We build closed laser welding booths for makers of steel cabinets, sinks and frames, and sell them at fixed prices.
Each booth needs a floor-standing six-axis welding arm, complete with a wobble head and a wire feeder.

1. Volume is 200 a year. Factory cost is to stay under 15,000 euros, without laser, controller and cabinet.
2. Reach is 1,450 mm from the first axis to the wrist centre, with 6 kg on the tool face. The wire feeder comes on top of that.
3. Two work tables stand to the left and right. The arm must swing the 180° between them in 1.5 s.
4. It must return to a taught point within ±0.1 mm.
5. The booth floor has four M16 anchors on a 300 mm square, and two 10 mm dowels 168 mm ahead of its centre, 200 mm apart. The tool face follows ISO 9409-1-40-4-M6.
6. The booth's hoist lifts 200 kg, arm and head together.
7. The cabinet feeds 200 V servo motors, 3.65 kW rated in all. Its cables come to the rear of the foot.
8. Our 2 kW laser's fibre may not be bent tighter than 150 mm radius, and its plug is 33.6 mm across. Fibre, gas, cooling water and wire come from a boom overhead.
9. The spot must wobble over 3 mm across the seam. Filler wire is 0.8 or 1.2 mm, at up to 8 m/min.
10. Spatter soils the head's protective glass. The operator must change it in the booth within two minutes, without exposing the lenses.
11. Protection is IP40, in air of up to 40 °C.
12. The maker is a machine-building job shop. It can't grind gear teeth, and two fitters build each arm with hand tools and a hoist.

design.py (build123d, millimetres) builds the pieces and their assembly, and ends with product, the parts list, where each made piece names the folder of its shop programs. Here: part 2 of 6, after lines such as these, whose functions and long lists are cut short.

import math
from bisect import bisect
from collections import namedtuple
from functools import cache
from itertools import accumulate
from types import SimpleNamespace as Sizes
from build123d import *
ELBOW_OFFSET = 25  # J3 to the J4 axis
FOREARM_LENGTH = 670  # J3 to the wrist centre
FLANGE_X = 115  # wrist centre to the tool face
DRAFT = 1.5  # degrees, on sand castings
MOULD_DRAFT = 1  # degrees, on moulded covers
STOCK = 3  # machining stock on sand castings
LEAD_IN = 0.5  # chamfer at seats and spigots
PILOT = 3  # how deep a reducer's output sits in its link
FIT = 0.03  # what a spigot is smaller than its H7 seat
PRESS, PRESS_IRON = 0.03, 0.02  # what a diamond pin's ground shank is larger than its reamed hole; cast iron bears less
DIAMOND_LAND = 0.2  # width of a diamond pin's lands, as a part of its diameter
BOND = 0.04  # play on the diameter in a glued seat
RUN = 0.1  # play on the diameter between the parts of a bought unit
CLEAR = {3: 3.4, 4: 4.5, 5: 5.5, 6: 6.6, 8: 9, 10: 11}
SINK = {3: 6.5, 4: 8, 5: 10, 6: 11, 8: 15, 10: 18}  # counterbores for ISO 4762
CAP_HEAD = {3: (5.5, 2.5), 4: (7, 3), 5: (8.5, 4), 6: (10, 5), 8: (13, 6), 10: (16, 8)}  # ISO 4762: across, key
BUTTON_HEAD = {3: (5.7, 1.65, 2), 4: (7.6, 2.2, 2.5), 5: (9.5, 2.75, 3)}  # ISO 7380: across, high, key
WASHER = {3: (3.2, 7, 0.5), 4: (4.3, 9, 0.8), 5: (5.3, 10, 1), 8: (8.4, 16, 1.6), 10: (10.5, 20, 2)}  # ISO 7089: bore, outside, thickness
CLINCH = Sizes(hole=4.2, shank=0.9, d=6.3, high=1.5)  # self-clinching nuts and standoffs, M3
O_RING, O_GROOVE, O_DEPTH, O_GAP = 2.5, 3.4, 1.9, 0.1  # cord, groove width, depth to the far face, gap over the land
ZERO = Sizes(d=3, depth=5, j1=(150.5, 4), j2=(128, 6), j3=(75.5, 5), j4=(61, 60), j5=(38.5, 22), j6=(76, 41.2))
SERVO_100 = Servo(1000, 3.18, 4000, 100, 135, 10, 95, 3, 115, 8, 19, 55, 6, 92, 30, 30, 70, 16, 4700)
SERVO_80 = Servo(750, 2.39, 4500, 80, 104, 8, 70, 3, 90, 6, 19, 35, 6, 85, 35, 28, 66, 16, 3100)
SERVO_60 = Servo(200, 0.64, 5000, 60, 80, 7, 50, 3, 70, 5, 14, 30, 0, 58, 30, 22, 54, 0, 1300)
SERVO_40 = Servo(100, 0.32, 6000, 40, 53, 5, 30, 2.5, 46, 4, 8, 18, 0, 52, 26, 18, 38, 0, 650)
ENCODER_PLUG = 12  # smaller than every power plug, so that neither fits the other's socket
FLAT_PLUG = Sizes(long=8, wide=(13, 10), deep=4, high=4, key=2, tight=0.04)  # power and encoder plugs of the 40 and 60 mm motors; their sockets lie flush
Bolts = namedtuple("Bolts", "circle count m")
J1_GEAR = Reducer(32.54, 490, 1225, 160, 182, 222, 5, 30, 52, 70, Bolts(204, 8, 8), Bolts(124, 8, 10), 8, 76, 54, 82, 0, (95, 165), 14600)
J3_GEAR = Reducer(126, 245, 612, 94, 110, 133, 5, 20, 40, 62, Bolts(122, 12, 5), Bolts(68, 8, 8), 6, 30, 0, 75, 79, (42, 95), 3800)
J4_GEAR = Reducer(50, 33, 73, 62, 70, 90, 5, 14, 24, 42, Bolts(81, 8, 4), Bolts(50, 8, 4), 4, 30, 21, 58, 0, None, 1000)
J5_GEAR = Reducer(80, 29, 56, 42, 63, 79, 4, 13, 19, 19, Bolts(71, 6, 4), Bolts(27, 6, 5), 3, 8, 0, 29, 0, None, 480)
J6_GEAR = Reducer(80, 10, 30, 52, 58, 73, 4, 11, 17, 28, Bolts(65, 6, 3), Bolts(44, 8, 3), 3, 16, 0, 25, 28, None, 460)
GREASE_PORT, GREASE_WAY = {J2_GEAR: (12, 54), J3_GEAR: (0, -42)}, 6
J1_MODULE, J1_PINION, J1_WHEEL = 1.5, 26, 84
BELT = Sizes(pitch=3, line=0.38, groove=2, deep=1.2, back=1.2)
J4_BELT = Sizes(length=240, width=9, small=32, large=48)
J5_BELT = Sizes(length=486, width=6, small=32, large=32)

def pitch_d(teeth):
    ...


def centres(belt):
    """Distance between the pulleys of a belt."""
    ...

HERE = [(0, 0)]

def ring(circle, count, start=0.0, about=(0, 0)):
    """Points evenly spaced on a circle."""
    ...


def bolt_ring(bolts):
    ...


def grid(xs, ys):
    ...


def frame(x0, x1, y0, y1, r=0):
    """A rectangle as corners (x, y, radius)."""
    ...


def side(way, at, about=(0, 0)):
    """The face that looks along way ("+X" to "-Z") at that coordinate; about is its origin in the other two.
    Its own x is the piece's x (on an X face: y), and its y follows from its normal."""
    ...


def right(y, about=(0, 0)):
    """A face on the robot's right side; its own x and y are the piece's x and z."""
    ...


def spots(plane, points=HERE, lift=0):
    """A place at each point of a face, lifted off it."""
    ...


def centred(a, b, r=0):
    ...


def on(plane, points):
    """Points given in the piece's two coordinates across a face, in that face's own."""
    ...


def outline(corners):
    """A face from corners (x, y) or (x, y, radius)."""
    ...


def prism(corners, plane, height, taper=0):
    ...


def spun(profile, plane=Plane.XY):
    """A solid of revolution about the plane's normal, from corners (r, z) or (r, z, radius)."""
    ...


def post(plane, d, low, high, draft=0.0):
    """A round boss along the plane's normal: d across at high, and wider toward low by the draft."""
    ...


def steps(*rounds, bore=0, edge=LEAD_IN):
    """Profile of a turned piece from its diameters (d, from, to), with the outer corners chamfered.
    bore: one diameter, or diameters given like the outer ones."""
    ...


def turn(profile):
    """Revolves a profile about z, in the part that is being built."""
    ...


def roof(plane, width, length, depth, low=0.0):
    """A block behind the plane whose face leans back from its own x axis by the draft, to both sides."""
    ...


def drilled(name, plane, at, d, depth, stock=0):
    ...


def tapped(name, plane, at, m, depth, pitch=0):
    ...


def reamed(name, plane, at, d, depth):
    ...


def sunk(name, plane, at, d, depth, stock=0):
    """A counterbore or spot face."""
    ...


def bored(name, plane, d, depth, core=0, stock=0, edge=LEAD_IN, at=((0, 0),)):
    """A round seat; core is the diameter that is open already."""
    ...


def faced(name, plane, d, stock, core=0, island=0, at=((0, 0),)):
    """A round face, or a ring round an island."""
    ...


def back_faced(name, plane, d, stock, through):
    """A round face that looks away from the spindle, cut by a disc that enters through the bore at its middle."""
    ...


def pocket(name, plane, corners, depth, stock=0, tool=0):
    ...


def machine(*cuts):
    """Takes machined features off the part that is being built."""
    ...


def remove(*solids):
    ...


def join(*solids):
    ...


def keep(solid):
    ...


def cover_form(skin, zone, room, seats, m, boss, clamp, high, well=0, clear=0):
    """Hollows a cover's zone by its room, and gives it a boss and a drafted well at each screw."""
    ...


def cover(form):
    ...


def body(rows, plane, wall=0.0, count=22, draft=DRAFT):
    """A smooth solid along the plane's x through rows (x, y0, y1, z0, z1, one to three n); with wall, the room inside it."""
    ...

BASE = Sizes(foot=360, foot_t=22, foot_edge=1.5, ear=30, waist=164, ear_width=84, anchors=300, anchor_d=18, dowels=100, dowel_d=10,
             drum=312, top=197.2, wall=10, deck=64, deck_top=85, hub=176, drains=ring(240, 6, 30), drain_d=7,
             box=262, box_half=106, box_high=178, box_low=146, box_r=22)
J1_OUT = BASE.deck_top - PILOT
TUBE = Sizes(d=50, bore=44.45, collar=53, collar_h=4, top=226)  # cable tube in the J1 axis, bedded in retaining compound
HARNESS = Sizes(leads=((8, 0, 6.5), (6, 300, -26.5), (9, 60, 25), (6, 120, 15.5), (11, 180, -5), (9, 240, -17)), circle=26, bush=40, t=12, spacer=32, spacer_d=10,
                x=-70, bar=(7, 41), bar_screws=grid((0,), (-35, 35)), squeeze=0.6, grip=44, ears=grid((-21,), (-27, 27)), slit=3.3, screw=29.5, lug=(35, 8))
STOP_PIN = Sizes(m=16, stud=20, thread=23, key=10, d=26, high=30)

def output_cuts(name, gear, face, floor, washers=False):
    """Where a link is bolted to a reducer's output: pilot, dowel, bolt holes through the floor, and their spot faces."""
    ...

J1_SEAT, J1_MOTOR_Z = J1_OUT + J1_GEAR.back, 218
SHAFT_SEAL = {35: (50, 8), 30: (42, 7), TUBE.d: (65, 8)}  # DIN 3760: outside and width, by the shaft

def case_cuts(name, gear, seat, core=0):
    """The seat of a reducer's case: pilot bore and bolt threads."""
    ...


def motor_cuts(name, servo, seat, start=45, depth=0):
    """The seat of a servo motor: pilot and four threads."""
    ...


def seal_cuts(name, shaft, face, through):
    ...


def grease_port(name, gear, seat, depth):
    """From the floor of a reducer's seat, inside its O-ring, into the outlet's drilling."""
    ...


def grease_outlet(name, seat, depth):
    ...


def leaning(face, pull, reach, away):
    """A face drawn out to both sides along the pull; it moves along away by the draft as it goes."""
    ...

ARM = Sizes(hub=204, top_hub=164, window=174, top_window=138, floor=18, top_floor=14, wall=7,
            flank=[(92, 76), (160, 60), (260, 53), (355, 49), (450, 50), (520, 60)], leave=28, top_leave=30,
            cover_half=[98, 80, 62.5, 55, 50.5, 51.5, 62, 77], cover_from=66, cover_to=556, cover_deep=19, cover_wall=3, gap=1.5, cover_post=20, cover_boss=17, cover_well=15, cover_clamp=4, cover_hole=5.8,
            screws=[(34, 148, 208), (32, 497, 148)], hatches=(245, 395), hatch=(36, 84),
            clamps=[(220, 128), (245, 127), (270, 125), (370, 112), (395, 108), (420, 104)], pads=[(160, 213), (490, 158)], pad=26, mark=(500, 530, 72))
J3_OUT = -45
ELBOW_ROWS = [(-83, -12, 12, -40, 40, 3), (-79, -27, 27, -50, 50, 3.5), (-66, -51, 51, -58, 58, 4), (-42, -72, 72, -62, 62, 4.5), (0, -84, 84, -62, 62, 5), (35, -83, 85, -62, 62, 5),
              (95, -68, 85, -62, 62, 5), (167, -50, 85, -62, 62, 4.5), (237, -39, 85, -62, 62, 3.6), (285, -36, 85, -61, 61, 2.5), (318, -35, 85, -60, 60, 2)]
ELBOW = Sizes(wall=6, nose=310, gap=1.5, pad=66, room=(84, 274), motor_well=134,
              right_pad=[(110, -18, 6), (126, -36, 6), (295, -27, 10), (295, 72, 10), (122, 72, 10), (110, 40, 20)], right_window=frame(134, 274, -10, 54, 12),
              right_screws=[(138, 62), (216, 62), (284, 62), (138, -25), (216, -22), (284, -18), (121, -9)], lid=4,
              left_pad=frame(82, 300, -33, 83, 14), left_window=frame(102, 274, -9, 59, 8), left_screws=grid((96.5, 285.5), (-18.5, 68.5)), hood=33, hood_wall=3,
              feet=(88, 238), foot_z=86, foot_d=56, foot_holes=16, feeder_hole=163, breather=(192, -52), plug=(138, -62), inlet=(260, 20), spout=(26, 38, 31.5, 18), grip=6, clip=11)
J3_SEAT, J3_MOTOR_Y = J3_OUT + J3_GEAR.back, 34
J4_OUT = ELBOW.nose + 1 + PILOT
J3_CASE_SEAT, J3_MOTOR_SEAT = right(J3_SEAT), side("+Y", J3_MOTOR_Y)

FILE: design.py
J4_CASE_SEAT = side("+X", J4_OUT - J4_GEAR.back, (0, ELBOW_OFFSET))
ELBOW_RIGHT, ELBOW_LEFT, ELBOW_TOP = right(-ELBOW.pad), side("+Y", ELBOW.pad), side("+Z", ELBOW.foot_z)
J4_MOTOR = Sizes(x=240, y=centres(J4_BELT), plate=14, ear=41, ear_l=34, ear_t=14, half=48, channel=34, tongue=31, head=33, lift=1.5, jack=11)
ELBOW_UNDER = [side("-Z", z, (x, 0)) for x, z in (ELBOW.breather, ELBOW.plug)]  # they air the dry belt room, and let its condensate out
J3_OUTLET = side("-Z", -81, (GREASE_PORT[J3_GEAR][0], (J3_OUT + J3_GEAR.length + J3_MOTOR_Y) / 2))


def grown(corners, by):
    """The rectangle round an outline, wider all round."""
    xs, ys = [c[0] for c in corners], [c[1] for c in corners]
    return frame(min(xs) - by, max(xs) + by, min(ys) - by, max(ys) + by, 10)


ELBOW_CUTS = [
    faced("J3 face", right(J3_OUT + PILOT + ELBOW.gap), ARM.top_hub + 6, 25, J3_GEAR.flange_d - 10),
    bored("J3 case recess", right(J3_OUT + PILOT + ELBOW.gap), J3_GEAR.flange_d + 5, J3_GEAR.back - PILOT - ELBOW.gap, J3_GEAR.nose_d - 16, edge=0),
    *case_cuts("J3", J3_GEAR, J3_CASE_SEAT),
    grease_port("J3", J3_GEAR, J3_CASE_SEAT, J3_OUTLET.origin.Y - J3_OUT - J3_GEAR.length),
    reamed("J3 zero hole", right(J3_OUT + PILOT + ELBOW.gap), [(0, ZERO.j3[0])], ZERO.j3[1], 8),
    pocket("right pad", ELBOW_RIGHT, grown(ELBOW.right_pad, 6), 0, STOCK + 1),
    tapped("right cover threads", ELBOW_RIGHT, ELBOW.right_screws, 4, 9),
    pocket("left pad", ELBOW_LEFT, on(ELBOW_LEFT, grown(ELBOW.left_pad, 6)), 0, STOCK + 1),
    tapped("left cover threads", ELBOW_LEFT, on(ELBOW_LEFT, ELBOW.left_screws), 4, 15),
    tapped("motor plate threads", ELBOW_LEFT, on(ELBOW_LEFT, [(J4_MOTOR.x + J4_MOTOR.ear_l / 2, ELBOW_OFFSET + z) for z in (-J4_MOTOR.ear, J4_MOTOR.ear)]), 5, 13),
    faced("J3 motor seat", J3_MOTOR_SEAT, SERVO_80.corner + 6, STOCK + 1),
    *motor_cuts("J3", SERVO_80, J3_MOTOR_SEAT, depth=11.5),
    *seal_cuts("J3", J3_GEAR.input_d, J3_MOTOR_SEAT.offset(-SERVO_80.pilot_h - O_GAP), 15),
    reamed("J4 zero hole", side("+Y", ZERO.j4[0], (ELBOW.nose - 4.5, ELBOW_OFFSET)), HERE, ZERO.d, ZERO.depth),
    faced("nose", side("+X", ELBOW.nose, (0, ELBOW_OFFSET)), 130, 2 * STOCK, J4_GEAR.nose_d - 10),
    bored("J4 case recess", side("+X", ELBOW.nose, (0, ELBOW_OFFSET)), J4_GEAR.flange_d + 4, J4_GEAR.back - PILOT - 1, J4_GEAR.nose_d - 10, edge=0),
    *case_cuts("J4", J4_GEAR, J4_CASE_SEAT, J4_GEAR.nose_d - 10),
    faced("feeder feet", ELBOW_TOP, ELBOW.foot_d + 6, STOCK + 2, at=[(x, 0) for x in ELBOW.feet]),
    tapped("feeder threads", ELBOW_TOP, grid(ELBOW.feet, (-ELBOW.foot_holes, ELBOW.foot_holes)), 6, 13),
    drilled("feeder cable hole", ELBOW_TOP, [(ELBOW.feeder_hole, 0)], 12, 12),
    *[sunk("breather and plug seats", face, HERE, 24, 0, 9) for face in ELBOW_UNDER],
    *[tapped("breather and plug threads", face, HERE, 10, 20, 1) for face in ELBOW_UNDER],
    *grease_outlet("J3", J3_OUTLET, GREASE_PORT[J3_GEAR][1] - J3_OUTLET.origin.Z + GREASE_WAY),
]


@cache
def elbow_skin():
    e = ELBOW
    with BuildPart() as part:
        add(body(ELBOW_ROWS, Plane.XZ))
        remove(post(side("+X", e.nose, (0, ELBOW_OFFSET)), 200, -1, 30) - roof(Plane((e.nose + STOCK + 1, 0, ELBOW_OFFSET), (0, 0, 1), (1, 0, 0)), 220, 220, 30))
        join(prism(e.right_pad, right(0), e.pad + STOCK, DRAFT), prism(on(ELBOW_LEFT, e.left_pad), side("+Y", 1), e.pad + STOCK - 1, DRAFT))
        join(*[post(side("+Z", 0, (x, 0)), e.foot_d, 70, e.foot_z + 9) & roof(side("+Z", e.foot_z + STOCK + 1, (x, 0)), 90, 90, 40) for x in e.feet])
        join(*[spun([(0, -12), (10, -12), (10, 2), (0, 4)], face) for face in ELBOW_UNDER])
        face, seat, hub = STOCK - J3_OUT - PILOT - e.gap, STOCK - J3_SEAT, ARM.top_hub / 2
        remove(spun([(0, 0.5), (J3_GEAR.nose_d / 2 - 3, 0.5), (J3_GEAR.nose_d / 2 - 2.5, seat), (J3_GEAR.flange_d / 2 - 2, seat, 3), (J3_GEAR.flange_d / 2 - 1, face),
                     (hub, face, 3), (hub + 1, 80), (0, 80)], right(0)))
        remove(spun([(0, STOCK), (e.motor_well / 2, STOCK, 3), (e.motor_well / 2 + 1.5, 50), (0, 50)], J3_MOTOR_SEAT))
    return part.part


def elbow_prints():
    e = ELBOW
    nose = spun([(0, -25), (J4_GEAR.nose_d / 2 - STOCK, -25), (J4_GEAR.nose_d / 2 - STOCK, STOCK), (J4_GEAR.flange_d / 2 - 1, STOCK), (J4_GEAR.flange_d / 2 - 1, 55), (0, 65)], J4_CASE_SEAT)
    pilot = post(right(0), J3_GEAR.nose_d - 8, STOCK - J3_OUT - J3_GEAR.length, 40, DRAFT)
    return [prism(e.right_window, right(-35), 55, DRAFT), prism(on(ELBOW_LEFT, e.left_window), side("+Y", 25), 65, DRAFT), nose, pilot]


@cache
def elbow_cores():
    e = ELBOW
    with BuildPart() as part:
        add(body([(*r[:5], r[5] - 0.3) for r in ELBOW_ROWS[5:-1]], Plane.XZ, e.wall, 12))
        keep(Solid.make_box(e.room[1] - e.room[0] - 1, 200, 300, Plane((e.room[0], -100, -150))))
        remove(*[post(side("+Z", 0, (x, 0)), e.foot_d - 6, e.foot_z - 19, 100) for x in e.feet], post(right(0), ARM.top_hub + 20, 34, 90))
        join(*elbow_prints()[:3])
    return [part.part, elbow_prints()[3]]


def make_elbow_housing():
    with BuildPart() as part:
        add(elbow_skin())
        remove(*elbow_cores())
        machine(*ELBOW_CUTS)
    return part.part


def inset(corners, by):
    return offset(outline(corners), -by).face()


# A corrugated conduit is locked in its socket by a clip, whose legs pass through two slots and lie in a corrugation
CONDUIT_D, HEAD_CONDUIT_D = 31, 28
CLIP = Sizes(t=2, leg=2, bridge=3, barb=0.6, deep=2, play=0.1)


def clip_slots(d, plane):
    root = d / 2 - CLIP.deep
    return [prism(frame(-d, d, way * (root - CLIP.play), way * (root + CLIP.leg + CLIP.barb + CLIP.play)), plane.offset(-CLIP.play), CLIP.t + 2 * CLIP.play) for way in (-1, 1)]


@cache
def conduit_clip(d, outside):
    """For a conduit of d in a socket of that outside diameter; its bridge lies toward -x, and its barbs hook behind the socket."""
    root, r = d / 2 - CLIP.deep, outside / 2
    hook = math.sqrt(r**2 - (root - CLIP.barb) ** 2)
    half = [(-r - CLIP.bridge, root + CLIP.leg, 2), (hook + 3, root + CLIP.leg), (hook + 3, root), (hook, root - CLIP.barb), (hook, root), (-r, root)]
    with BuildPart() as part:
        slab(half + [(x, -y, *more) for x, y, *more in half[::-1]], CLIP.t)
    return part.part


SPOUT_X = ELBOW.inlet[0] - ELBOW.spout[0] + ELBOW.lid
SPOUT_CLIP = Plane((SPOUT_X - ELBOW.clip, -ELBOW.pad - ELBOW.spout[0], ELBOW.inlet[1]), (0, 0, 1), (-1, 0, 0))
# The leads of J5 and J6 part at two couplers inside the elbow's cover, behind the J4 belt, and those of J6 again under the forearm's right cover.
# ways: place and width of the power and the encoder plug; plug: its thickness, and its lengths in and out
COUPLER = Sizes(half=8, ear=4, wide=35, t=7.5, ways=((12, 16), (27.5, 12)), plug=(5.5, 6, 10), key=1.5, holes=grid((-4, 4), (0,)), sink=3,
                elbow=(212, 2), pad=4, insert=(4, 4), forearm=(-266, -33))
COUPLER_PAD = Plane((COUPLER.elbow[0], COUPLER.pad - ELBOW.pad, COUPLER.elbow[1]), (-1, 0, 0), (0, 1, 0))


def make_elbow_cover():
    """The lid on the right side, with the spout that takes the conduit."""
    e, (reach, outside, bore, socket) = ELBOW, ELBOW.spout
    x, z = e.inlet
    bend = Axis((x - reach + e.lid, -e.pad - e.lid, z), (0, 0, 1))
    mouth = side("-X", x - reach + e.lid, (-e.pad - reach, z))
    with BuildPart() as part:
        extrude(ELBOW_RIGHT * inset(e.right_pad, 2.5), e.lid, dir=(0, -1, 0))
        chamfer(part.faces().sort_by(Axis.Y)[0].edges(), 1)
        for d, change in ((outside, join), (bore, remove)):
            start = right(-e.pad - e.lid, e.inlet)
            change(Solid.revolve(Face(Wire.make_circle(d / 2, start)), 90, bend.reverse()), post(mouth, d, 0, socket + (d == bore)))
        remove(post(right(-e.pad, e.inlet), bore, -1, e.lid), *clip_slots(CONDUIT_D, SPOUT_CLIP))
        remove(*[post(Plane(at), CLEAR[4], -1, e.lid + 1) for at in spots(ELBOW_RIGHT, e.right_screws)])
        join(prism(frame(-COUPLER.half - 1, COUPLER.half + 1, -COUPLER.ear - 1, COUPLER.wide, 2), COUPLER_PAD.offset(-COUPLER.pad), COUPLER.pad))
        remove(*[post(Plane(at), COUPLER.insert[0], -COUPLER.insert[1] - 1.5, 0) for at in spots(COUPLER_PAD, COUPLER.holes)])
    return part.part


HOOD_LEADS, HOOD_HOLE = [(114, 12), (114, 38)], 22  # where the J3 motor's leads come out; their plugs pass these holes


def elbow_hood_form():
    e, wall = ELBOW, ELBOW.hood_wall

    def block(by, high, r):
        shape = Solid.extrude_taper(ELBOW_LEFT.offset(-2) * inset(on(ELBOW_LEFT, e.left_pad), by), (0, high + 2, 0), MOULD_DRAFT)
        return shape.fillet(r, shape.faces().sort_by(Axis.Y)[-1].edges())

    seats = [Plane(at) for at in spots(ELBOW_LEFT, on(ELBOW_LEFT, e.left_screws))]
    form = cover_form(block(2, e.hood, 2 * wall), prism(on(ELBOW_LEFT, frame(0, 400, -100, 150)), ELBOW_LEFT, 90), block(2 + wall, e.hood - wall, wall), seats, 4, 12, 4, e.hood + 4)
    return form._replace(holes=form.holes + [post(side("+Y", e.pad + e.hood, at), HOOD_HOLE, -wall, 1) for at in HOOD_LEADS])


def make_elbow_hood():
    """Covers the J4 motor and its belt, on the left side."""
    return cover(elbow_hood_form())


# ---------------------------------------------------------------- forearm
# Rows: x from the wrist centre, then y and z to both sides, and fullness.
FORE_ROWS = [(-368, -59, 59, -59, 59, 2), (-345, -60, 60, -59, 59, 2.3), (-315, -63, 63, -59, 59, 3.8), (-270, -63, 63, -61, 61, 5), (-180, -63, 63, -63, 63, 5.2),
             (-90, -63, 63, -61, 61, 5.2), (-30, -63, 63, -56, 56, 5.5), (0, -63, 63, -54, 54, 5.8), (22, -63, 63, -49, 49, 6), (38, -62, 62, -38, 38, 6),
             (49, -60, 60, -22, 22, 6), (53, -57, 57, -8, 8, 6)]
FORE = Sizes(wall=6, floor=12, seam=50, cover_from=-336, cover_wall=2.5, cover_post=9.5, cover_clamp=3, cover_hole=3.6, fork=-124, gap=43.2, boss=98, boss_y=33.5,
             access=60, window=(-318, -150, 28), screws=[(-300, 40), (-188, 52), (-88, 51), (0, 46), (46, 0)])
FORE_BACK = J4_OUT - PILOT - FOREARM_LENGTH
FORE_SCREWS = sorted({(x, way * z) for x, z in FORE.screws for way in (-1, 1)})
J5_OUT = 30
J5_SEAT = J5_OUT + J5_GEAR.front
J5_MOTOR = Sizes(x=-centres(J5_BELT), y=41, plate=(78, 52, 4.76), holes=(30, 18), slot=2, window=(25, 22))
J4_TUBE = Sizes(d=19, bore=15.875, seat=36, collar=40, collar_h=2, length=64)
J4_SEATS = Sizes(d=61, stock=2)  # the face under the J4 output screws
LEAD_CLIP = Sizes(at=(-136, -12), foot=1.5, high=7, leads=((4.5, -15), (4, -10)), over=3)  # holds the J6 leads between J4 and J5
FORE_SIDES = [side("+Y", FORE.seam), right(-FORE.seam)]
FORE_FACE = side("-X", FORE_BACK)
J5_LEDGE = side("+Y", J5_MOTOR.y, (J5_MOTOR.x, 0))


FORE_CUTS = [
    *[cut for face in FORE_SIDES for cut in (
        pocket("cover face", face, frame(FORE.cover_from, 70, -78, 78, 10), 0, 15),
        bored("J5 flange recess", face, J5_GEAR.flange_d + 1, FORE.seam - J5_SEAT, edge=0),
        bored("J5 pilot", face.offset(J5_SEAT - FORE.seam), J5_GEAR.nose_d, J5_SEAT - FORE.boss_y + 1),
        tapped("J5 flange threads", face.offset(J5_SEAT - FORE.seam), ring(J5_GEAR.case.circle, J5_GEAR.case.count), 4, 11),
        tapped("cover threads", face, FORE_SCREWS, 3, 9.5))],
    pocket("motor plate recess", J5_LEDGE, centred(J5_MOTOR.plate[0] / 2 + 4, J5_MOTOR.plate[1] / 2 + 1, 7), 0, FORE.seam - J5_MOTOR.y + 1),
    pocket("motor window", J5_LEDGE, centred(*J5_MOTOR.window, 7), 12),
    tapped("motor plate threads", J5_LEDGE, grid(*[(-v, v) for v in J5_MOTOR.holes]), 4, 12),
    faced("J4 face", FORE_FACE, 130, 2 * STOCK),
    *output_cuts("J4", J4_GEAR, FORE_FACE, FORE.floor)[:3],
    bored("cable tube's shoulder", FORE_FACE.offset(-PILOT), J4_TUBE.collar, J4_TUBE.collar_h, edge=0),
    bored("cable tube seat", FORE_FACE.offset(-PILOT - J4_TUBE.collar_h), J4_TUBE.seat, FORE.floor + J4_SEATS.stock),
    back_faced("J4 bolt seats", FORE_FACE.offset(-PILOT - FORE.floor), J4_SEATS.d, J4_SEATS.stock + 1, J4_TUBE.seat),
    reamed("J4 zero hole", side("+Y", ZERO.j4[1], (FORE_BACK + 6, 0)), HERE, ZERO.d, ZERO.depth),
    reamed("J5 zero hole", FORE_SIDES[1], [ZERO.j5], ZERO.d, FORE.seam - FORE.boss_y + 1),
    tapped("lead clip thread", FORE_SIDES[1], [LEAD_CLIP.at], 3, 13),
    tapped("lead coupler threads", right(-FORE.seam, COUPLER.forearm), COUPLER.holes, 3, 9.5),
]


@cache
def forearm_shape(wall=0.0):
    return body(FORE_ROWS[:-2] + [(50 - wall, -58, 58, -20, 20, 6)] if wall else FORE_ROWS, Plane.XY, wall, 24)


@cache
def forearm_skin():
    f = FORE
    with BuildPart() as part:
        add(forearm_shape())
        remove(post(FORE_FACE, 200, -1, 30) - roof(FORE_FACE.offset(STOCK + 1), 220, 220, 30))
        flank = outline([(f.cover_from + STOCK + 1, f.seam + STOCK + 1, 3), (90, f.seam + STOCK + 1), (90, 90), (f.cover_from + STOCK + 1, 90)])
        remove(leaning(flank, (0, 0, 1), 80, (-1, -1, 0)), leaning(flank.mirror(Plane.XZ), (0, 0, 1), 80, (-1, 1, 0)))
        slot = frame(f.fork, 90, -f.gap, f.gap, 14)
        fork = prism(slot, Plane.XY, 80, -1) + prism(slot, Plane.XY.rotated((180, 0, 0)), 80, -1)
        bosses = [post(face, f.boss, -30, 0) & roof(Plane(face.offset(f.boss_y - f.seam).origin, (1, 0, 0), -face.z_dir), 120, 120, 40) for face in FORE_SIDES]
        remove(fork - bosses)
    return part.part


def forearm_prints():
    back, front, half = FORE.window
    window = prism(frame(back, front, -half, half, half - 1), right(-30), 60) & roof(right(-80), 100, 900, 90)
    a, b = (v - STOCK for v in J5_MOTOR.window)
    ledge = prism([(-a, 0), (0.6 - a, -b, 6), (a - 0.6, -b, 6), (a, 0), (a - 0.6, b, 6), (0.6 - a, b, 6)], J5_LEDGE.offset(-14), 60) & roof(J5_LEDGE.offset(38), 100, 100, 90)
    return [window, ledge, spun([(0, -20), (FORE.access / 2, -20), (FORE.access / 2, 25), (0, 32)], side("+X", FORE.fork))]


@cache
def forearm_core():
    f, back = FORE, FORE_BACK + PILOT + FORE.floor + J4_SEATS.stock
    with BuildPart() as part:
        add(prism(frame(back, f.fork - f.wall - 2, f.wall + 2 - f.seam, f.seam - f.wall - 2, 8), Plane.XY.offset(-80), 160))
        keep(body([(*r[:5], min(r[5], 2.8)) for r in FORE_ROWS[:6]], Plane.XY, f.wall, 12))
        remove(prism(centred(J5_MOTOR.plate[0] / 2 + 10, J5_MOTOR.plate[1] / 2 + 7, 10), J5_LEDGE.offset(-10), 30))
        join(*forearm_prints())
    return part.part


def make_forearm():
    with BuildPart() as part:
        add(forearm_skin())
        remove(forearm_core())
        machine(*FORE_CUTS)
    return part.part


def forearm_cover_form():
    f, face = FORE, FORE_SIDES[0]
    seats = [Plane(at) for at in spots(face, FORE_SCREWS)]
    skin = prism(frame(f.cover_from + 0.5, 70, -78, 78), face.offset(-1), 20, MOULD_DRAFT) & forearm_shape()
    room = prism(frame(f.cover_from + 0.5 + f.cover_wall, 70, -78, 78), face.offset(-1), 20, MOULD_DRAFT) & forearm_shape(f.cover_wall)
    return cover_form(skin, prism(frame(-420, 120, -120, 120), face, 70), room, seats, 3, f.cover_post, f.cover_clamp, 16, clear=f.cover_hole)


def make_forearm_cover():
    return cover(forearm_cover_form())


# ---------------------------------------------------------------- wrist body
# Rows: x along the J6 axis, then y and z to both sides, and fullness.
WRIST_ROWS = [(-48, -31, 31, -7, 7, 5), (-44, -34, 34, -20, 20, 5), (-33, -35, 35, -35, 35, 5), (-15, -35, 35, -46, 46, 5), (5, -35, 35, -49, 49, 5),
              (30, -36, 36, -47, 47, 4), (48, -39, 39, -43, 43, 2.6), (62, -41, 41, -41, 41, 2), (80, -41, 41, -41, 41, 2), (97, -41, 41, -41, 41, 2)]
WRIST = Sizes(half=32, swing=104, front=90, seam=62, room=22, journal=56, journal_bore=38, journal_bolts=Bolts(47, 4, 3), sink=4.2)
J6_OUT = 103
WRIST_LEFT, WRIST_RIGHT = side("+Y", WRIST.half), right(-WRIST.half)
J6_CASE_SEAT = side("+X", J6_OUT - J6_GEAR.back)
J5_HEADS = right(WRIST.room + WRIST.sink)
WRIST_CUTS = [
    *[faced("side", face, WRIST.swing, 10) for face in (WRIST_LEFT, WRIST_RIGHT)],
    bored("J5 output pilot", WRIST_LEFT, J5_GEAR.out_d, WRIST.half - J5_OUT),
    reamed("J5 dowel hole", side("+Y", J5_OUT), [(J5_GEAR.out.circle / 2, 0)], J5_GEAR.dowel, 9),
    drilled("J5 bolt holes", side("+Y", J5_OUT), bolt_ring(J5_GEAR.out), CLEAR[J5_GEAR.out.m], 9),
    bored("journal seat", WRIST_RIGHT, WRIST.journal, WRIST.half - J5_OUT, WRIST.journal_bore - 8),
    bored("journal bore", WRIST_RIGHT, WRIST.journal_bore, WRIST.half - WRIST.room + 1, WRIST.journal_bore - 8, edge=0),
    tapped("journal threads", right(-J5_OUT), bolt_ring(WRIST.journal_bolts), 3, 9),
    sunk("J5 bolt seats", J5_HEADS, bolt_ring(J5_GEAR.out), CAP_HEAD[J5_GEAR.out.m][0] + 0.5, 0, WRIST.sink + 1),
    faced("front", side("+X", WRIST.front), 92, 2 * STOCK, 40),
    bored("J6 case recess", side("+X", WRIST.front), J6_GEAR.flange_d + 1, WRIST.front - J6_OUT + J6_GEAR.back, 40, edge=0),
    *case_cuts("J6", J6_GEAR, J6_CASE_SEAT, 40),
    reamed("J5 zero hole", WRIST_RIGHT, [ZERO.j5], ZERO.d, ZERO.depth),
    reamed("J6 zero hole", side("+Y", ZERO.j6[1], (ZERO.j6[0], 0)), HERE, ZERO.d, ZERO.depth),
]


@cache
def wrist_skin():
    with BuildPart() as part:
        add(body(WRIST_ROWS, Plane.XY, count=18))
        remove(post(side("+X", WRIST.front), 200, -1, 30) - roof(side("+X", WRIST.front + STOCK + 0.5), 220, 220, 30))
        remove(spun([(FLANGE.d / 2 + 2, -2.4), (FLANGE.d / 2 - 1, 0), (FLANGE.d / 2 + 2, 2.4)], side("+X", WRIST.seam)))
    return part.part


def wrist_prints():
    r = WRIST.room
    mouth = prism([(-r, 0), (0.6 - r, -r, 8), (r - 0.6, -r, 8), (r, 0), (r - 0.6, r, 8), (0.6 - r, r, 8)], side("+X", 20), 110)
    return [mouth & roof(side("+X", 122), 90, 90, 150), spun([(0, -15), (WRIST.journal_bore / 2 - STOCK, -15), (WRIST.journal_bore / 2 - STOCK, 22), (0, 26)], WRIST_RIGHT)]


@cache
def wrist_core():
    with BuildPart() as part:
        add(prism([(-38, -14, 14), (-12, -39, 25), (26, -38, 25), (56, -18), (56, 18), (26, 38, 25), (-12, 39, 25), (-38, 14, 14)], Plane.XZ.offset(-WRIST.room - 0.1), 2 * WRIST.room + 0.2))
        join(*wrist_prints())
    return part.part


def make_wrist_body():
    with BuildPart() as part:
        add(wrist_skin())
        remove(wrist_core())
        machine(*WRIST_CUTS)
    return part.part


# ---------------------------------------------------------------- standard parts
def hexagon(across, plane, height):
    return prism(ring(across / math.cos(math.pi / 6), 6), plane, height)


@cache
def cap_screw(m, length):
    """ISO 4762."""
    head, key = CAP_HEAD[m]
    with BuildPart() as part:
        turn([(0, -length), (0.44 * m, -length), (m / 2, 0.06 * m - length), (m / 2, 0), (head / 2, 0), (head / 2, 0.9 * m), (head / 2 - 0.09 * m, m), (0, m)])
        remove(hexagon(key, Plane.XY.offset(0.45 * m), m))
    return part.part


@cache
def button_screw(m, length):
    """ISO 7380."""
    head, high, key = BUTTON_HEAD[m]
    with BuildPart() as part:
        turn([(0, -length), (0.39 * m, -length), (m / 2, 0.12 * m - length), (m / 2, 0), (head / 2, 0), (head / 2, 0.15 * high), (0.42 * head, 0.55 * high), (0.62 * key, high), (0, high)])
        remove(hexagon(key, Plane.XY.offset(0.3 * high), high))
    return part.part


@cache
def set_screw(m, length):
    """ISO 4026."""
    with BuildPart() as part:
        turn([(0, -length), (0.39 * m, -length), (m / 2, 0.12 * m - length), (m / 2, 0), (0, 0)])
        remove(hexagon(m / 2, Plane.XY.offset(-m / 2), m))
    return part.part


@cache
def round_part(*rounds, bore=0, edge=LEAD_IN):
    """A bought part that is round, from its diameters (d, from, to)."""
    with BuildPart() as part:
        turn(steps(*rounds, bore=bore, edge=edge))
    return part.part


def washer(m):
    bore, d, t = WASHER[m]
    return round_part((d, 0, t), bore=bore, edge=0)


@cache
def washer_screw(m, length):
    """ISO 10644: a cap screw with a captive washer, whose underside is z = 0."""
    with BuildPart() as part:
        add(Pos(0, 0, WASHER[m][2]) * cap_screw(m, length))
        turn(frame(0, WASHER[m][1] / 2, 0, WASHER[m][2]))
    return part.part


def dowel(d, length):
    """ISO 2338."""
    return round_part((d, 0, length), edge=d / 10)


@cache
def diamond_pin(d, length, press=PRESS):
    """A locating pin with a round press shank below z = 0 and a diamond head above. Its two lands lie along y, across the line to the pilot or the round pin:
    they set the angle."""
    land, half = d * DIAMOND_LAND / 2, length / 2
    with BuildPart() as part:
        turn(steps((d + press, -half, 0), (d - FIT, 0, half), edge=d / 10))
        for way in (-1, 1):
            corners = [(land, -d / 2), (d, -d / 2), (d, d / 2), (land, d / 2), (d / 3, 0)]
            remove(prism([(way * x, y) for x, y in corners], Plane.XY, half))
    return part.part


def standoff(length):
    return round_part((CLINCH.hole, 0, length), bore=3, edge=0)


def clinch_nut():
    return round_part((CLINCH.hole, -CLINCH.shank, 0), (CLINCH.d, 0, CLINCH.high), bore=3, edge=0)


def stop_pin():
    """A hardened pin in a polyurethane sleeve. It meets the base's lug if J1 overruns its range."""
    with BuildPart() as part:
        turn(steps((STOP_PIN.m, -STOP_PIN.stud, 0), (STOP_PIN.d, 0, STOP_PIN.high)))
        remove(hexagon(STOP_PIN.key, Plane.XY.offset(STOP_PIN.high - STOP_PIN.key), STOP_PIN.key))
    return part.part


def inner_ring(bearing):
    return round_part((bearing.inner, 0, bearing.width), bore=bearing.bore, edge=0)


def outer_ring(bearing):
    return round_part((bearing.d, 0, bearing.width), bore=bearing.inner + 0.5, edge=0.3)


@cache
def o_ring(bore, cord=O_RING):
    with BuildPart() as part:
        Torus((bore + cord) / 2, cord / 2)
    return part.part


@cache
def shaft_seal(shaft):
    """DIN 3760, its back on z = 0."""
    r, (d, h) = shaft / 2, SHAFT_SEAL[shaft]
    with BuildPart() as part:
        turn([(r + 1, 0), (d / 2, 0), (d / 2, h), (d / 2 - 1.5, h), (d / 2 - 1.5, 1.5), (r + 2.5, 1.5), (r + 2.5, h - 2), (r + 1, h - 2), (r - 0.2, h - 3.5), (r + 1, 2)])
    return part.part


@cache
def hex_fitting(thread, length, across, high, nose=0, nose_h=0, bore=0, key=0):
    """A plug, gland or nipple: thread below z = 0, then a hexagon (round, if it has a key) and a round nose."""
    with BuildPart() as part:
        turn(steps((thread, -length, 0), edge=0.4))
        join(post(Plane.XY, across, 0, high) - hexagon(key, Plane.XY.offset(-1), high + 2) if key else hexagon(across, Plane.XY, high))
        if key:
            remove(hexagon(key, Plane.XY.offset(-1), 2))
        if nose:
            join(spun(steps((nose, high, high + nose_h), edge=nose / 8)))
        if bore:
            remove(post(Plane.XY, bore, -length - 1, high + nose_h + 1))
    return part.part


def screw_plug():
    """DIN 908 M10x1."""
    return hex_fitting(10, 8, 14, 3, key=5)


@cache
def shoulder_screw(d, length, m):
    """ISO 7379: the shoulder ends on z = 0, the thread points to -z."""
    with BuildPart() as part:
        turn(steps((m, -9.5, 0), (d - 0.03, 0, length), (d + 5, length, length + 5.5), edge=0.3))
        remove(hexagon(d / 2, Plane.XY.offset(length + 2.5), 4))
    return part.part


# ---------------------------------------------------------------- servo motors and reducers (bought)
def flat_or_key(d, key, low, high, play=0.0):
    """What is added to a shaft for its DIN 6885 key, or taken off for its flat; both lie toward +x."""
    if key:
        return prism(frame(0, d / 2 + 2.5 + 3 * play, -key / 2 - play / 3, key / 2 + play / 3), Plane.XY.offset(low), high - low)
    return prism(frame(d / 2 - 0.5 + play / 3, d, -d, d), Plane.XY.offset(low), high - low)


def socket_z(s):
    """Where the power and the encoder lead meet a servo motor."""
    seam = -s.body - s.brake
    return (seam + s.brake / 2, seam - s.encoder / 2) if s.plug else (seam + 5, seam - 5)


def socket_planes(s):
    return [side("+X", r + (10 if s.plug else 0), (0, z)) for r, z in zip((s.side / 2, s.encoder_d / 2), socket_z(s))]


def shaft_screw(s):
    return 6 if s.key else 3


def motor_block(s, low, high, fluted=True):
    """A length of the motor's square body, with the flutes that reach its screws."""
    block = prism(centred(s.side / 2, s.side / 2), Plane.XY.offset(low), high - low) & post(Plane.XY, s.corner, low, high)
    r = CAP_HEAD[s.screw][0] / 2 + 1
    flute = prism([(s.circle / 2 - r, -r, r - 0.1), (s.corner, -r), (s.corner, r), (s.circle / 2 - r, r, r - 0.1)], Plane.XY.offset(low), high - low)
    return block - [Rot(0, 0, 45 + 90 * k) * flute for k in range(4)] if fluted else block


def flat_plug_shape(k, tight=0.0):
    """One corner is cut off as a key."""
    a, b = (FLAT_PLUG.wide[k] + tight) / 2, (FLAT_PLUG.long + tight) / 2
    return [(-a, -b, 1), (a, -b, 1), (a, b - FLAT_PLUG.key), (a - FLAT_PLUG.key, b), (-a, b, 1)]


def socket(s, k):
    """Gives the motor part that is being built its power (0) or encoder (1) socket."""
    plane, d = socket_planes(s)[k], (s.plug, ENCODER_PLUG)[k]
    if s.plug:
        join(spun(steps((d + 5, -16, 0), bore=[(0, -16, -8), (d, -8, 0)]), plane))
    else:
        remove(prism(flat_plug_shape(k), plane.offset(-FLAT_PLUG.deep), FLAT_PLUG.deep + 1))


def o_groove(bore, plane, depth):
    r = (bore + O_RING) / 2
    return spun(frame(r - O_GROOVE / 2, r + O_GROOVE / 2, -depth, 1), plane)


@cache
def servo_stator(s):
    with BuildPart() as part:
        add(motor_block(s, -s.flange, 0, False))
        join(motor_block(s, -s.body, -s.flange), spun(steps((s.pilot - FIT, 0, s.pilot_h))))
        remove(post(Plane.XY, s.shaft + RUN, -s.body, s.pilot_h), post(Plane.XY, s.side / 2 + 1, 6 - s.body, -s.flange - 4))
        remove(*[post(Plane(at), CLEAR[s.screw], -s.flange, 0) for at in spots(Plane.XY, ring(s.circle, 4, 45))])
        if s.plug:
            remove(o_groove(s.pilot - 15, Plane.XY.offset(s.pilot_h), O_DEPTH - O_GAP))
    return part.part


@cache
def servo_rotor(s):
    with BuildPart() as part:
        turn(steps((s.shaft, -s.body - s.brake - 6, 6.3 - s.body), (s.side / 2, 6.3 - s.body, -s.flange - 4.3), (s.shaft, -s.flange - 4.3, s.shaft_l)))
        if s.key:
            join(flat_or_key(s.shaft, s.key, s.shaft_l - 24, s.shaft_l - 2))
        else:
            remove(flat_or_key(s.shaft, 0, s.pilot_h, s.shaft_l))
        remove(post(Plane.XY, shaft_screw(s), s.shaft_l - 3 * shaft_screw(s), s.shaft_l))
    return part.part


@cache
def servo_brake(s):
    with BuildPart() as part:
        add(motor_block(s, -s.body - s.brake, -s.body))
        socket(s, 0)
        remove(post(Plane.XY, s.shaft + RUN, -s.body - s.brake, -s.body))
    return part.part


@cache
def servo_encoder(s):
    seam = -s.body - s.brake
    with BuildPart() as part:
        turn([(0, seam - s.encoder), (s.encoder_d / 2, seam - s.encoder, s.encoder / 6), (s.encoder_d / 2, seam), (s.shaft / 2 + 1, seam), (s.shaft / 2 + 1, seam - 7), (0, seam - 7)])
        socket(s, 1)
    return part.part


PLUG_LENGTH = 26


def round_plug(d):
    return round_part((d, -7, 0), (d + 5, 0, 12), (d, 12, PLUG_LENGTH))


@cache
def flat_plug(k):
    with BuildPart() as part:
        add(prism(flat_plug_shape(k, FLAT_PLUG.tight), Plane.XY.offset(-FLAT_PLUG.deep), FLAT_PLUG.deep + FLAT_PLUG.high))
    return part.part


def inside(g):
    """A reducer's rear wall, its bearing's half thickness across the radius and its ends, and the back of its output."""
    wall = max(g.length / 9, 8 if g.motor and not g.seal else 2.5)
    half = min((g.nose_d - g.out_d) / 4, (g.out_d - g.out.circle - g.out.m) / 2 - 1.5)
    return Sizes(wall=wall, half=half, front=-g.nose - 1.5, back=-g.nose - 1.5 - g.length / 5, disc=wall - g.length + 0.3, end=wall - g.length + 2.6)


def output_thread(g):
    return min(2 * g.out.m + 2, -inside(g).end - 2)

@cache
def reducer_case(g, servo=None):
    i = inside(g)
    rounds = [(g.nose_d - FIT, -g.length, -g.back), (g.flange_d, -g.back, -g.front), (g.nose_d - FIT, -g.front, -g.nose)]
    bores = [(g.input_d + RUN, -g.length, i.wall - g.length), (g.out_d + RUN, i.wall - g.length, i.back), (g.out_d + 2 * i.half, i.back, i.front), (g.out_d + RUN, i.front, -g.nose)]
    with BuildPart() as part:
        turn(steps(*[r for r in rounds if r[1] < r[2]], bore=bores, edge=0.4))
        remove(*[post(Plane(at), CLEAR[g.case.m], -g.back, -g.front) for at in spots(Plane.XY, bolt_ring(g.case))])
        rear = side("-Z", -g.length)
        if g.seal:
            remove(o_groove(g.seal[1], rear, O_DEPTH - O_GAP))
        if g in GREASE_PORT:
            remove(post(Plane((*GREASE_PORT[g], 0)), GREASE_WAY, -g.length - 1, i.wall - g.length + 1))
        if servo:
            remove(post(rear, servo.pilot, -servo.pilot_h - O_GAP, 0), *[post(Plane(at), servo.screw, -7, 0) for at in spots(rear, ring(servo.circle, 4, 45))])
    return part.part


def reducer_bearing(g):
    i = inside(g)
    return round_part((g.out_d + 2 * i.half, i.back, i.front), bore=g.out_d - 2 * i.half + RUN, edge=0.3)


@cache
def reducer_output(g):
    i, d = inside(g), g.out_d - FIT
    with BuildPart() as part:
        turn(steps((d, i.end, i.back - RUN), (g.out_d - 2 * i.half, i.back - RUN, i.front + RUN), (d, i.front + RUN, 0), bore=g.input_d + RUN, edge=0.3))
        remove(*[post(Plane(at), g.out.m, -output_thread(g), 0) for at in spots(Plane.XY, bolt_ring(g.out))])
        remove(post(Plane((g.out.circle / 2, 0, 0)), g.dowel, -g.dowel - 1.5, 0))
        if g.seal:
            remove(o_groove(g.seal[0], Plane.XY, O_DEPTH))
        if g in GREASE_PORT:
            remove(post(Plane((0, g.input_d / 2 + 1, 0)), GREASE_WAY, i.end - 1, 1))
    return part.part


J1_WHEEL_BOLTS = Bolts(65, 6, 5)


def input_web(g, s):
    """Where the screw that draws the input onto the motor's shaft bears."""
    return s.shaft_l - g.motor + shaft_screw(s)


@cache
def reducer_input(g, s=None):
    """The input gear or wave generator, keyed for the motor s or with a flat for a pulley."""
    i, front = inside(g), -min(6, g.length / 8)
    with BuildPart() as part:
        turn(steps((g.input_d, -g.input_to, i.disc), (min(g.input_d + 24, g.out_d - 4), i.disc, i.disc + 2), (g.input_d, i.disc + 2, front), bore=g.hollow, edge=0.3))
        if s:
            end, m = s.shaft_l - g.motor, shaft_screw(s)
            seat = post(Plane.XY, s.shaft + FIT, -g.input_to, end)
            way = flat_or_key(s.shaft, s.key, -g.input_to, end, 0.1)
            remove(seat + way if s.key else seat - way, post(Plane.XY, CLEAR[m], end, 0), post(Plane.XY, SINK[m] + 1, input_web(g, s), 0))
        elif g is J1_GEAR:
            remove(*[post(Plane(at), J1_WHEEL_BOLTS.m, -g.input_to, 12 - g.input_to) for at in spots(Plane.XY, bolt_ring(J1_WHEEL_BOLTS))])
        else:
            remove(flat_or_key(g.input_d, 0, -g.input_to, -g.length - 1))
    return part.part


# ---------------------------------------------------------------- J1 spur stage and cable tube
BACKLASH = 0.1
WHEEL = Sizes(width=16, sink=5.2)
PINION = Sizes(width=16, hub=32, length=34, screw=25)
J1_WHEEL_Z, J1_PINION_Z = J1_OUT + J1_GEAR.input_to - PILOT, J1_MOTOR_Z - SERVO_100.shaft_l - 1


def gear_outline(module, teeth):
    """Involute teeth of 20 degrees, one of them on +x."""
    pitch = module * teeth / 2
    base, root, tip = pitch * math.cos(math.radians(20)), pitch - 1.25 * module, pitch + module
    unroll = lambda r: math.tan(a := math.acos(min(base / r, 1))) - a
    half = lambda r: (math.pi * module / 2 - BACKLASH) / pitch / 2 + unroll(pitch) - unroll(r)
    low = max(base, root)
    edges = []
    for k in range(teeth):
        at = lambda r, way, k=k: Vector(r * math.cos(t := 2 * math.pi * k / teeth + way * half(r)), r * math.sin(t))
        for way in (-1, 1):
            edges.append(Edge.make_three_point_arc(at(low, way), at((low + tip) / 2, way), at(tip, way)))
            edges += [Edge.make_line(at(root, way), at(low, way))] if low > root else []
        edges += [Edge.make_line(at(tip, -1), at(tip, 1)), Edge.make_line(at(root, 1), at(root, -1, k + 1))]
    return Face(Wire(edges))


def tip_d(module, teeth):
    return module * (teeth + 2)


WHEEL_PROFILE = steps((tip_d(J1_MODULE, J1_WHEEL), 0, WHEEL.width), bore=[(J1_GEAR.input_d + FIT, 0, PILOT), (J1_GEAR.hollow, PILOT, WHEEL.width)])
WHEEL_CUTS = [sunk("counterbores", side("+Z", WHEEL.width), bolt_ring(J1_WHEEL_BOLTS), 9, WHEEL.sink), drilled("bolt holes", side("+Z", WHEEL.width), bolt_ring(J1_WHEEL_BOLTS), CLEAR[5], WHEEL.width - PILOT + 0.5)]
PINION_PROFILE = steps((tip_d(J1_MODULE, J1_PINION), 0, PINION.width), (PINION.hub, PINION.width, PINION.length), bore=SERVO_100.shaft + 0.02)
PINION_SCREW = tapped("set screw", side("-X", -PINION.hub / 2, (0, PINION.screw)), HERE, 6, 10)
TUBE_PROFILE = steps((TUBE.d - BOND, BASE.deck - J1_OUT, 0), (TUBE.collar, 0, TUBE.collar_h), (TUBE.d, TUBE.collar_h, TUBE.top - J1_OUT), bore=TUBE.bore, edge=0.8)


def make_j1_wheel():
    with BuildPart() as part:
        turn(WHEEL_PROFILE)
        machine(*WHEEL_CUTS)
        extrude(gear_outline(J1_MODULE, J1_WHEEL), WHEEL.width, dir=(0, 0, 1), mode=Mode.INTERSECT)
    return part.part


def make_j1_pinion():
    with BuildPart() as part:
        turn(PINION_PROFILE)
        extrude(gear_outline(J1_MODULE, J1_PINION), PINION.length, dir=(0, 0, 1), mode=Mode.INTERSECT)
        remove(flat_or_key(SERVO_100.shaft, SERVO_100.key, 0, PINION.length, 0.1))
        machine(PINION_SCREW)
    return part.part


def make_j1_cable_tube():
    with BuildPart() as part:
        turn(TUBE_PROFILE)
    return part.part


@cache
def chafe_bush():
    """Sits in an end of the tube, and gives the leads a rounded mouth to sweep on."""
    r, tube, flange = HARNESS.bush / 2, TUBE.bore / 2 + 0.2, TUBE.d / 2 - 0.5
    with BuildPart() as part:
        turn([(r + 1, -15), (tube, -15), (tube, 0), (flange, 0), (flange, 4), (r, 4, 3.9), (r, -12)])
    return part.part


@cache
def make_harness_bar():
    """Half of the clamp in the base. Its grooves are shallower than half a lead, so that the two halves squeeze every lead."""
    h = HARNESS
    with BuildPart() as part:
        slab(centred(*h.bar, 3), h.t)
        remove(*[post(side("+X", 0, (y, -h.squeeze / 2)), d, -h.bar[0], h.bar[0]) for d, _, y in h.leads])
        remove(*[post(Plane(at), CLEAR[5], 0, h.t) for at in spots(Plane.XY, h.bar_screws)])
    return part.part


GRIP_Z = J1_MOTOR_Z + HARNESS.spacer
GRIP_SHAPE = [(*HARNESS.lug, 1.5), (24, HARNESS.lug[1], 3.2), (24, 20, 10), (-10, 34, 20), (-28, 34, 6)]
GRIP_SHAPE += [(x, -y, r) for x, y, r in GRIP_SHAPE[::-1]]
GRIP_SEAT = right(-HARNESS.lug[1], (HARNESS.screw, HARNESS.t / 2))
GRIP_CUTS = [bored("grommet's seat", side("+Z", HARNESS.t), HARNESS.grip, HARNESS.t + 1), drilled("ear holes", side("+Z", HARNESS.t), HARNESS.ears, CLEAR[5], HARNESS.t + 1),
             pocket("slit", side("+Z", HARNESS.t), frame(16, HARNESS.lug[0] + 4, -HARNESS.slit / 2, HARNESS.slit / 2, 1.6), HARNESS.t + 0.5),
             drilled("screw hole", GRIP_SEAT, HERE, CLEAR[4], HARNESS.lug[1] - 1), tapped("clamp thread", GRIP_SEAT, HERE, 4, 2 * HARNESS.lug[1] + 2)]


def make_harness_clamp():
    """Stands over the tube, and turns with the turret; its screw draws the slit shut on the grommet."""
    with BuildPart() as part:
        slab(GRIP_SHAPE, HARNESS.t)
        machine(*GRIP_CUTS)
    return part.part


def lead_in_tube(lead):
    return ring(HARNESS.circle, 1, HARNESS.leads[lead][1])[0]


def harness_grommet():
    with BuildPart() as part:
        turn(steps((HARNESS.grip + 0.8, 0, HARNESS.t)))
        remove(*[post(side("+Z", 0, lead_in_tube(k)), d, 0, HARNESS.t) for k, (d, *_) in enumerate(HARNESS.leads)])
    return part.part


# ---------------------------------------------------------------- belts, pulleys and motor plates
Pulley = namedtuple("Pulley", "teeth width bore screw")
J4_SMALL, J4_LARGE = Pulley(J4_BELT.small, 12, SERVO_60.shaft, 4), Pulley(J4_BELT.large, 12, J4_GEAR.input_d, 4)
J5_PULLEY = Pulley(J5_BELT.small, 8.5, SERVO_40.shaft, 3)
RIM, RIM_T = 2, 1  # a pulley's flange; the two pulleys of a belt carry theirs on opposite sides
J4_BELT_X, J5_BELT_Y = J4_OUT - J4_GEAR.input_to, FORE.seam + 0.5


def outside_d(teeth):
    return round(pitch_d(teeth) - 2 * BELT.line, 2)


def pulley_profile(p):
    return steps((outside_d(p.teeth) + 2 * RIM, 0, RIM_T), (outside_d(p.teeth), RIM_T, p.width), bore=p.bore + 0.02, edge=0.3)


def pulley_grooves(p):
    """The centres of the round-bottomed grooves."""
    return ring(outside_d(p.teeth) - 2 * BELT.deep + BELT.groove, p.teeth)


def pulley_screw(p):
    wall = (outside_d(p.teeth) - p.bore) / 2
    return tapped("set screw", side("+X", outside_d(p.teeth) / 2, (0, (p.width + RIM_T) / 2)), HERE, p.screw, wall + 2)


def pulley(p):
    """Bonded on its shaft with retaining compound, which takes the reversing torque; the set screw on the flat is a second hold."""
    with BuildPart() as part:
        turn(pulley_profile(p))
        with BuildSketch(Plane.XY.offset(RIM_T)):
            with PolarLocations(pulley_grooves(p)[0][0] + BELT.groove / 2, p.teeth):
                SlotCenterToCenter(BELT.groove, BELT.groove)
        extrude(amount=p.width, mode=Mode.SUBTRACT)
        machine(pulley_screw(p))
    return part.part


def make_j4_motor_pulley():
    return pulley(J4_SMALL)


def make_j4_reducer_pulley():
    return pulley(J4_LARGE)


@cache
def make_j5_pulley():
    return pulley(J5_PULLEY)


def belt(b):
    """A toothed belt round a pulley at the origin and the motor's on +x; its teeth are drawn on the free runs."""
    large, small, span = outside_d(b.large) / 2, outside_d(b.small) / 2, centres(b)
    lean = math.asin((large - small) / span)

    def loop(out):
        ends = [Vector(x + (r + out) * math.sin(lean), (r + out) * math.cos(lean)) for x, r in ((0, large), (span, small))]
        under = [Vector(p.X, -p.Y) for p in ends]
        return Face(Wire([Edge.make_line(*ends), Edge.make_three_point_arc(ends[1], (span + small + out, 0), under[1]),
                          Edge.make_line(*under), Edge.make_three_point_arc(under[0], (-large - out, 0), ends[0])]))

    tooth = [(-1, 0.3), (-0.6, 0.1 - BELT.deep), (0.6, 0.1 - BELT.deep), (1, 0.3)]
    run = [Rot(0, 0, -math.degrees(lean)) * Pos(x, large) * outline(tooth) for x in range(9, int(span) - 7, BELT.pitch)]
    with BuildPart() as part:
        extrude(loop(BELT.back) - loop(0) + run + [t.mirror(Plane.XZ) for t in run], b.width, dir=(0, 0, 1))
    return part.part


def slab(corners, thickness):
    """Begins a part as a flat piece of that outline, standing on z = 0."""
    extrude(outline(corners), thickness, dir=(0, 0, 1))


# The J4 motor plate: x from the motor's axis outward. Its ears reach past the belt, and stand on the housing's left pad on four jack screws.
# These set the centres from 58 to 61.5, a path of 237 to 244 for the 240 belt; a screw between each pair locks the setting.
J4_PLATE_FOOT = ELBOW.pad + J4_MOTOR.lift - J4_MOTOR.y
J4_EAR_TOP = J4_PLATE_FOOT + J4_MOTOR.ear_t
J4_PLATE = [(-J4_MOTOR.tongue, -J4_MOTOR.tongue, 4), (J4_PLATE_FOOT, -J4_MOTOR.tongue, 4), (J4_PLATE_FOOT, -J4_MOTOR.half), (J4_EAR_TOP, -J4_MOTOR.half, 1),
            (J4_EAR_TOP, -J4_MOTOR.tongue, 4), (J4_MOTOR.head, -J4_MOTOR.tongue, 3)]
J4_PLATE += [(c[0], -c[1], *c[2:]) for c in J4_PLATE[::-1]]
J4_EARS = side("+X", J4_EAR_TOP, (0, J4_MOTOR.ear_l / 2))
J4_LOCKS, J4_JACKS = (grid((-J4_MOTOR.ear, J4_MOTOR.ear), along) for along in ((0,), (-J4_MOTOR.jack, J4_MOTOR.jack)))
J4_WEB = side("+Z", J4_MOTOR.plate)
J4_PLATE_CUTS = [pocket("belt channel", side("+Z", J4_MOTOR.ear_l), frame(-45, 45, -J4_MOTOR.channel, J4_MOTOR.channel, 8), J4_MOTOR.ear_l - J4_MOTOR.plate),
                 bored("motor pilot", J4_WEB, SERVO_60.pilot, J4_MOTOR.plate + 1), tapped("motor threads", J4_WEB, ring(SERVO_60.circle, 4, 45), 5, J4_MOTOR.plate + 2),
                 drilled("lock screw holes", J4_EARS, J4_LOCKS, CLEAR[5], J4_MOTOR.ear_t + 1), tapped("jack threads", J4_EARS, J4_JACKS, 6, J4_MOTOR.ear_t + 2)]


def make_j4_motor_plate():
    with BuildPart() as part:
        slab(J4_PLATE, J4_MOTOR.ear_l)
        machine(*J4_PLATE_CUTS)
    return part.part


J5_PLATE = centred(J5_MOTOR.plate[0] / 2, J5_MOTOR.plate[1] / 2, 6)
J5_PLATE_HOLES = grid(*[(-v, v) for v in J5_MOTOR.holes])
J5_PLATE_CUTS = [tapped("motor threads", side("+Z", J5_MOTOR.plate[2]), ring(SERVO_40.circle, 4, 45), 4, J5_MOTOR.plate[2] + 2)]


def j5_plate_flat():
    with BuildSketch() as sketch:
        add(outline(J5_PLATE))
        Circle(SERVO_40.pilot / 2 + 0.1, mode=Mode.SUBTRACT)
        with Locations(*J5_PLATE_HOLES):
            SlotCenterToCenter(2 * J5_MOTOR.slot, 4.8, mode=Mode.SUBTRACT)
    return sketch.face()


def make_j5_motor_plate():
    """Slides on its slots to tension the belt."""
    with BuildPart() as part:
        extrude(j5_plate_flat(), J5_MOTOR.plate[2], dir=(0, 0, 1))
        machine(*J5_PLATE_CUTS)
    return part.part


J4_TUBE_PROFILE = steps((J4_TUBE.seat - BOND, -FORE.floor, -J4_TUBE.collar_h), (J4_TUBE.collar - 0.3, -J4_TUBE.collar_h, -0.1), (J4_TUBE.d, -0.1, J4_TUBE.length), bore=J4_TUBE.bore)


def make_j4_cable_tube():
    with BuildPart() as part:
        turn(J4_TUBE_PROFILE)
    return part.part


# ---------------------------------------------------------------- J5 support and tool flange
B6805 = Sizes(bore=25, d=37, width=7, inner=28.8, outer=33.2)
B608 = Sizes(bore=8, d=22, width=7, inner=12.5)
JOURNAL = Sizes(flange=4, shoulder=9, bore=19)
JOURNAL_PROFILE = steps((WRIST.journal - FIT, 0, JOURNAL.flange), (B6805.inner, JOURNAL.flange, JOURNAL.shoulder), (B6805.bore + 0.01, JOURNAL.shoulder, JOURNAL.shoulder + B6805.width), bore=JOURNAL.bore)
JOURNAL_CUTS = [drilled("bolt holes", side("+Z", JOURNAL.flange), bolt_ring(WRIST.journal_bolts), CLEAR[3], JOURNAL.flange + 1)]
# The bearing is pressed on the journal by its inner ring, on the bench. Its outer ring slides in the cap, and a wave washer holds it with 45 N
CAP = Sizes(pilot=5, flange=6, play=0.02, spring=1)
WAVE = Sizes(d=36.5, bore=32, t=0.3, waves=4, high=1.3)
CAP_FLOOR = J5_OUT + JOURNAL.shoulder + B6805.width + CAP.spring - J5_SEAT
CAP_PROFILE = steps((J5_GEAR.nose_d - FIT, -CAP.pilot, 0), (J5_GEAR.flange_d, 0, CAP.flange), bore=[(B6805.d + CAP.play, -CAP.pilot, CAP_FLOOR), (B6805.outer, CAP_FLOOR, CAP.flange)])
CAP_HOLES = ring(J5_GEAR.case.circle, J5_GEAR.case.count)
CAP_CUTS = [drilled("bolt holes", side("+Z", CAP.flange), CAP_HOLES, CLEAR[4], CAP.flange + 1),
            tapped("jacking threads", side("+Z", CAP.flange), ring(J5_GEAR.case.circle, 2, 90), 4, CAP.flange + 2)]


def make_j5_journal():
    with BuildPart() as part:
        turn(JOURNAL_PROFILE)
        machine(*JOURNAL_CUTS)
    return part.part


def make_j5_bearing_cap():
    with BuildPart() as part:
        turn(CAP_PROFILE)
        machine(*CAP_CUTS)
    return part.part


def wave_washer():
    """Its middle is z = 0."""
    count, rise = 8 * WAVE.waves, (WAVE.high - WAVE.t) / 2
    rims = [Edge.make_spline([Vector(x, y, rise * math.cos(2 * math.pi * WAVE.waves * k / count) - WAVE.t / 2) for k, (x, y) in enumerate(ring(d, count))], periodic=True, parameters=list(range(count + 1)))
            for d in (WAVE.bore, WAVE.d)]
    with BuildPart() as part:
        add(Solid.extrude(Face.make_surface_from_curves(*rims), (0, 0, WAVE.t)))
    return part.part


# The tool face is ISO 9409-1-40-4-M6
ISO_FACE = Sizes(bolts=Bolts(40, 4, 6), recess=25, deep=6, dowel=6)
FLANGE = Sizes(d=82, length=24, skirt=76, web=FLANGE_X - J6_OUT, sink=6)
FLANGE_PROFILE = steps((FLANGE.d, -FLANGE.length, 0), bore=[(FLANGE.skirt, -FLANGE.length, -FLANGE.web - PILOT), (J6_GEAR.out_d, -FLANGE.web - PILOT, -FLANGE.web),
                                                            (0, -FLANGE.web, -ISO_FACE.deep), (ISO_FACE.recess, -ISO_FACE.deep, 0)])
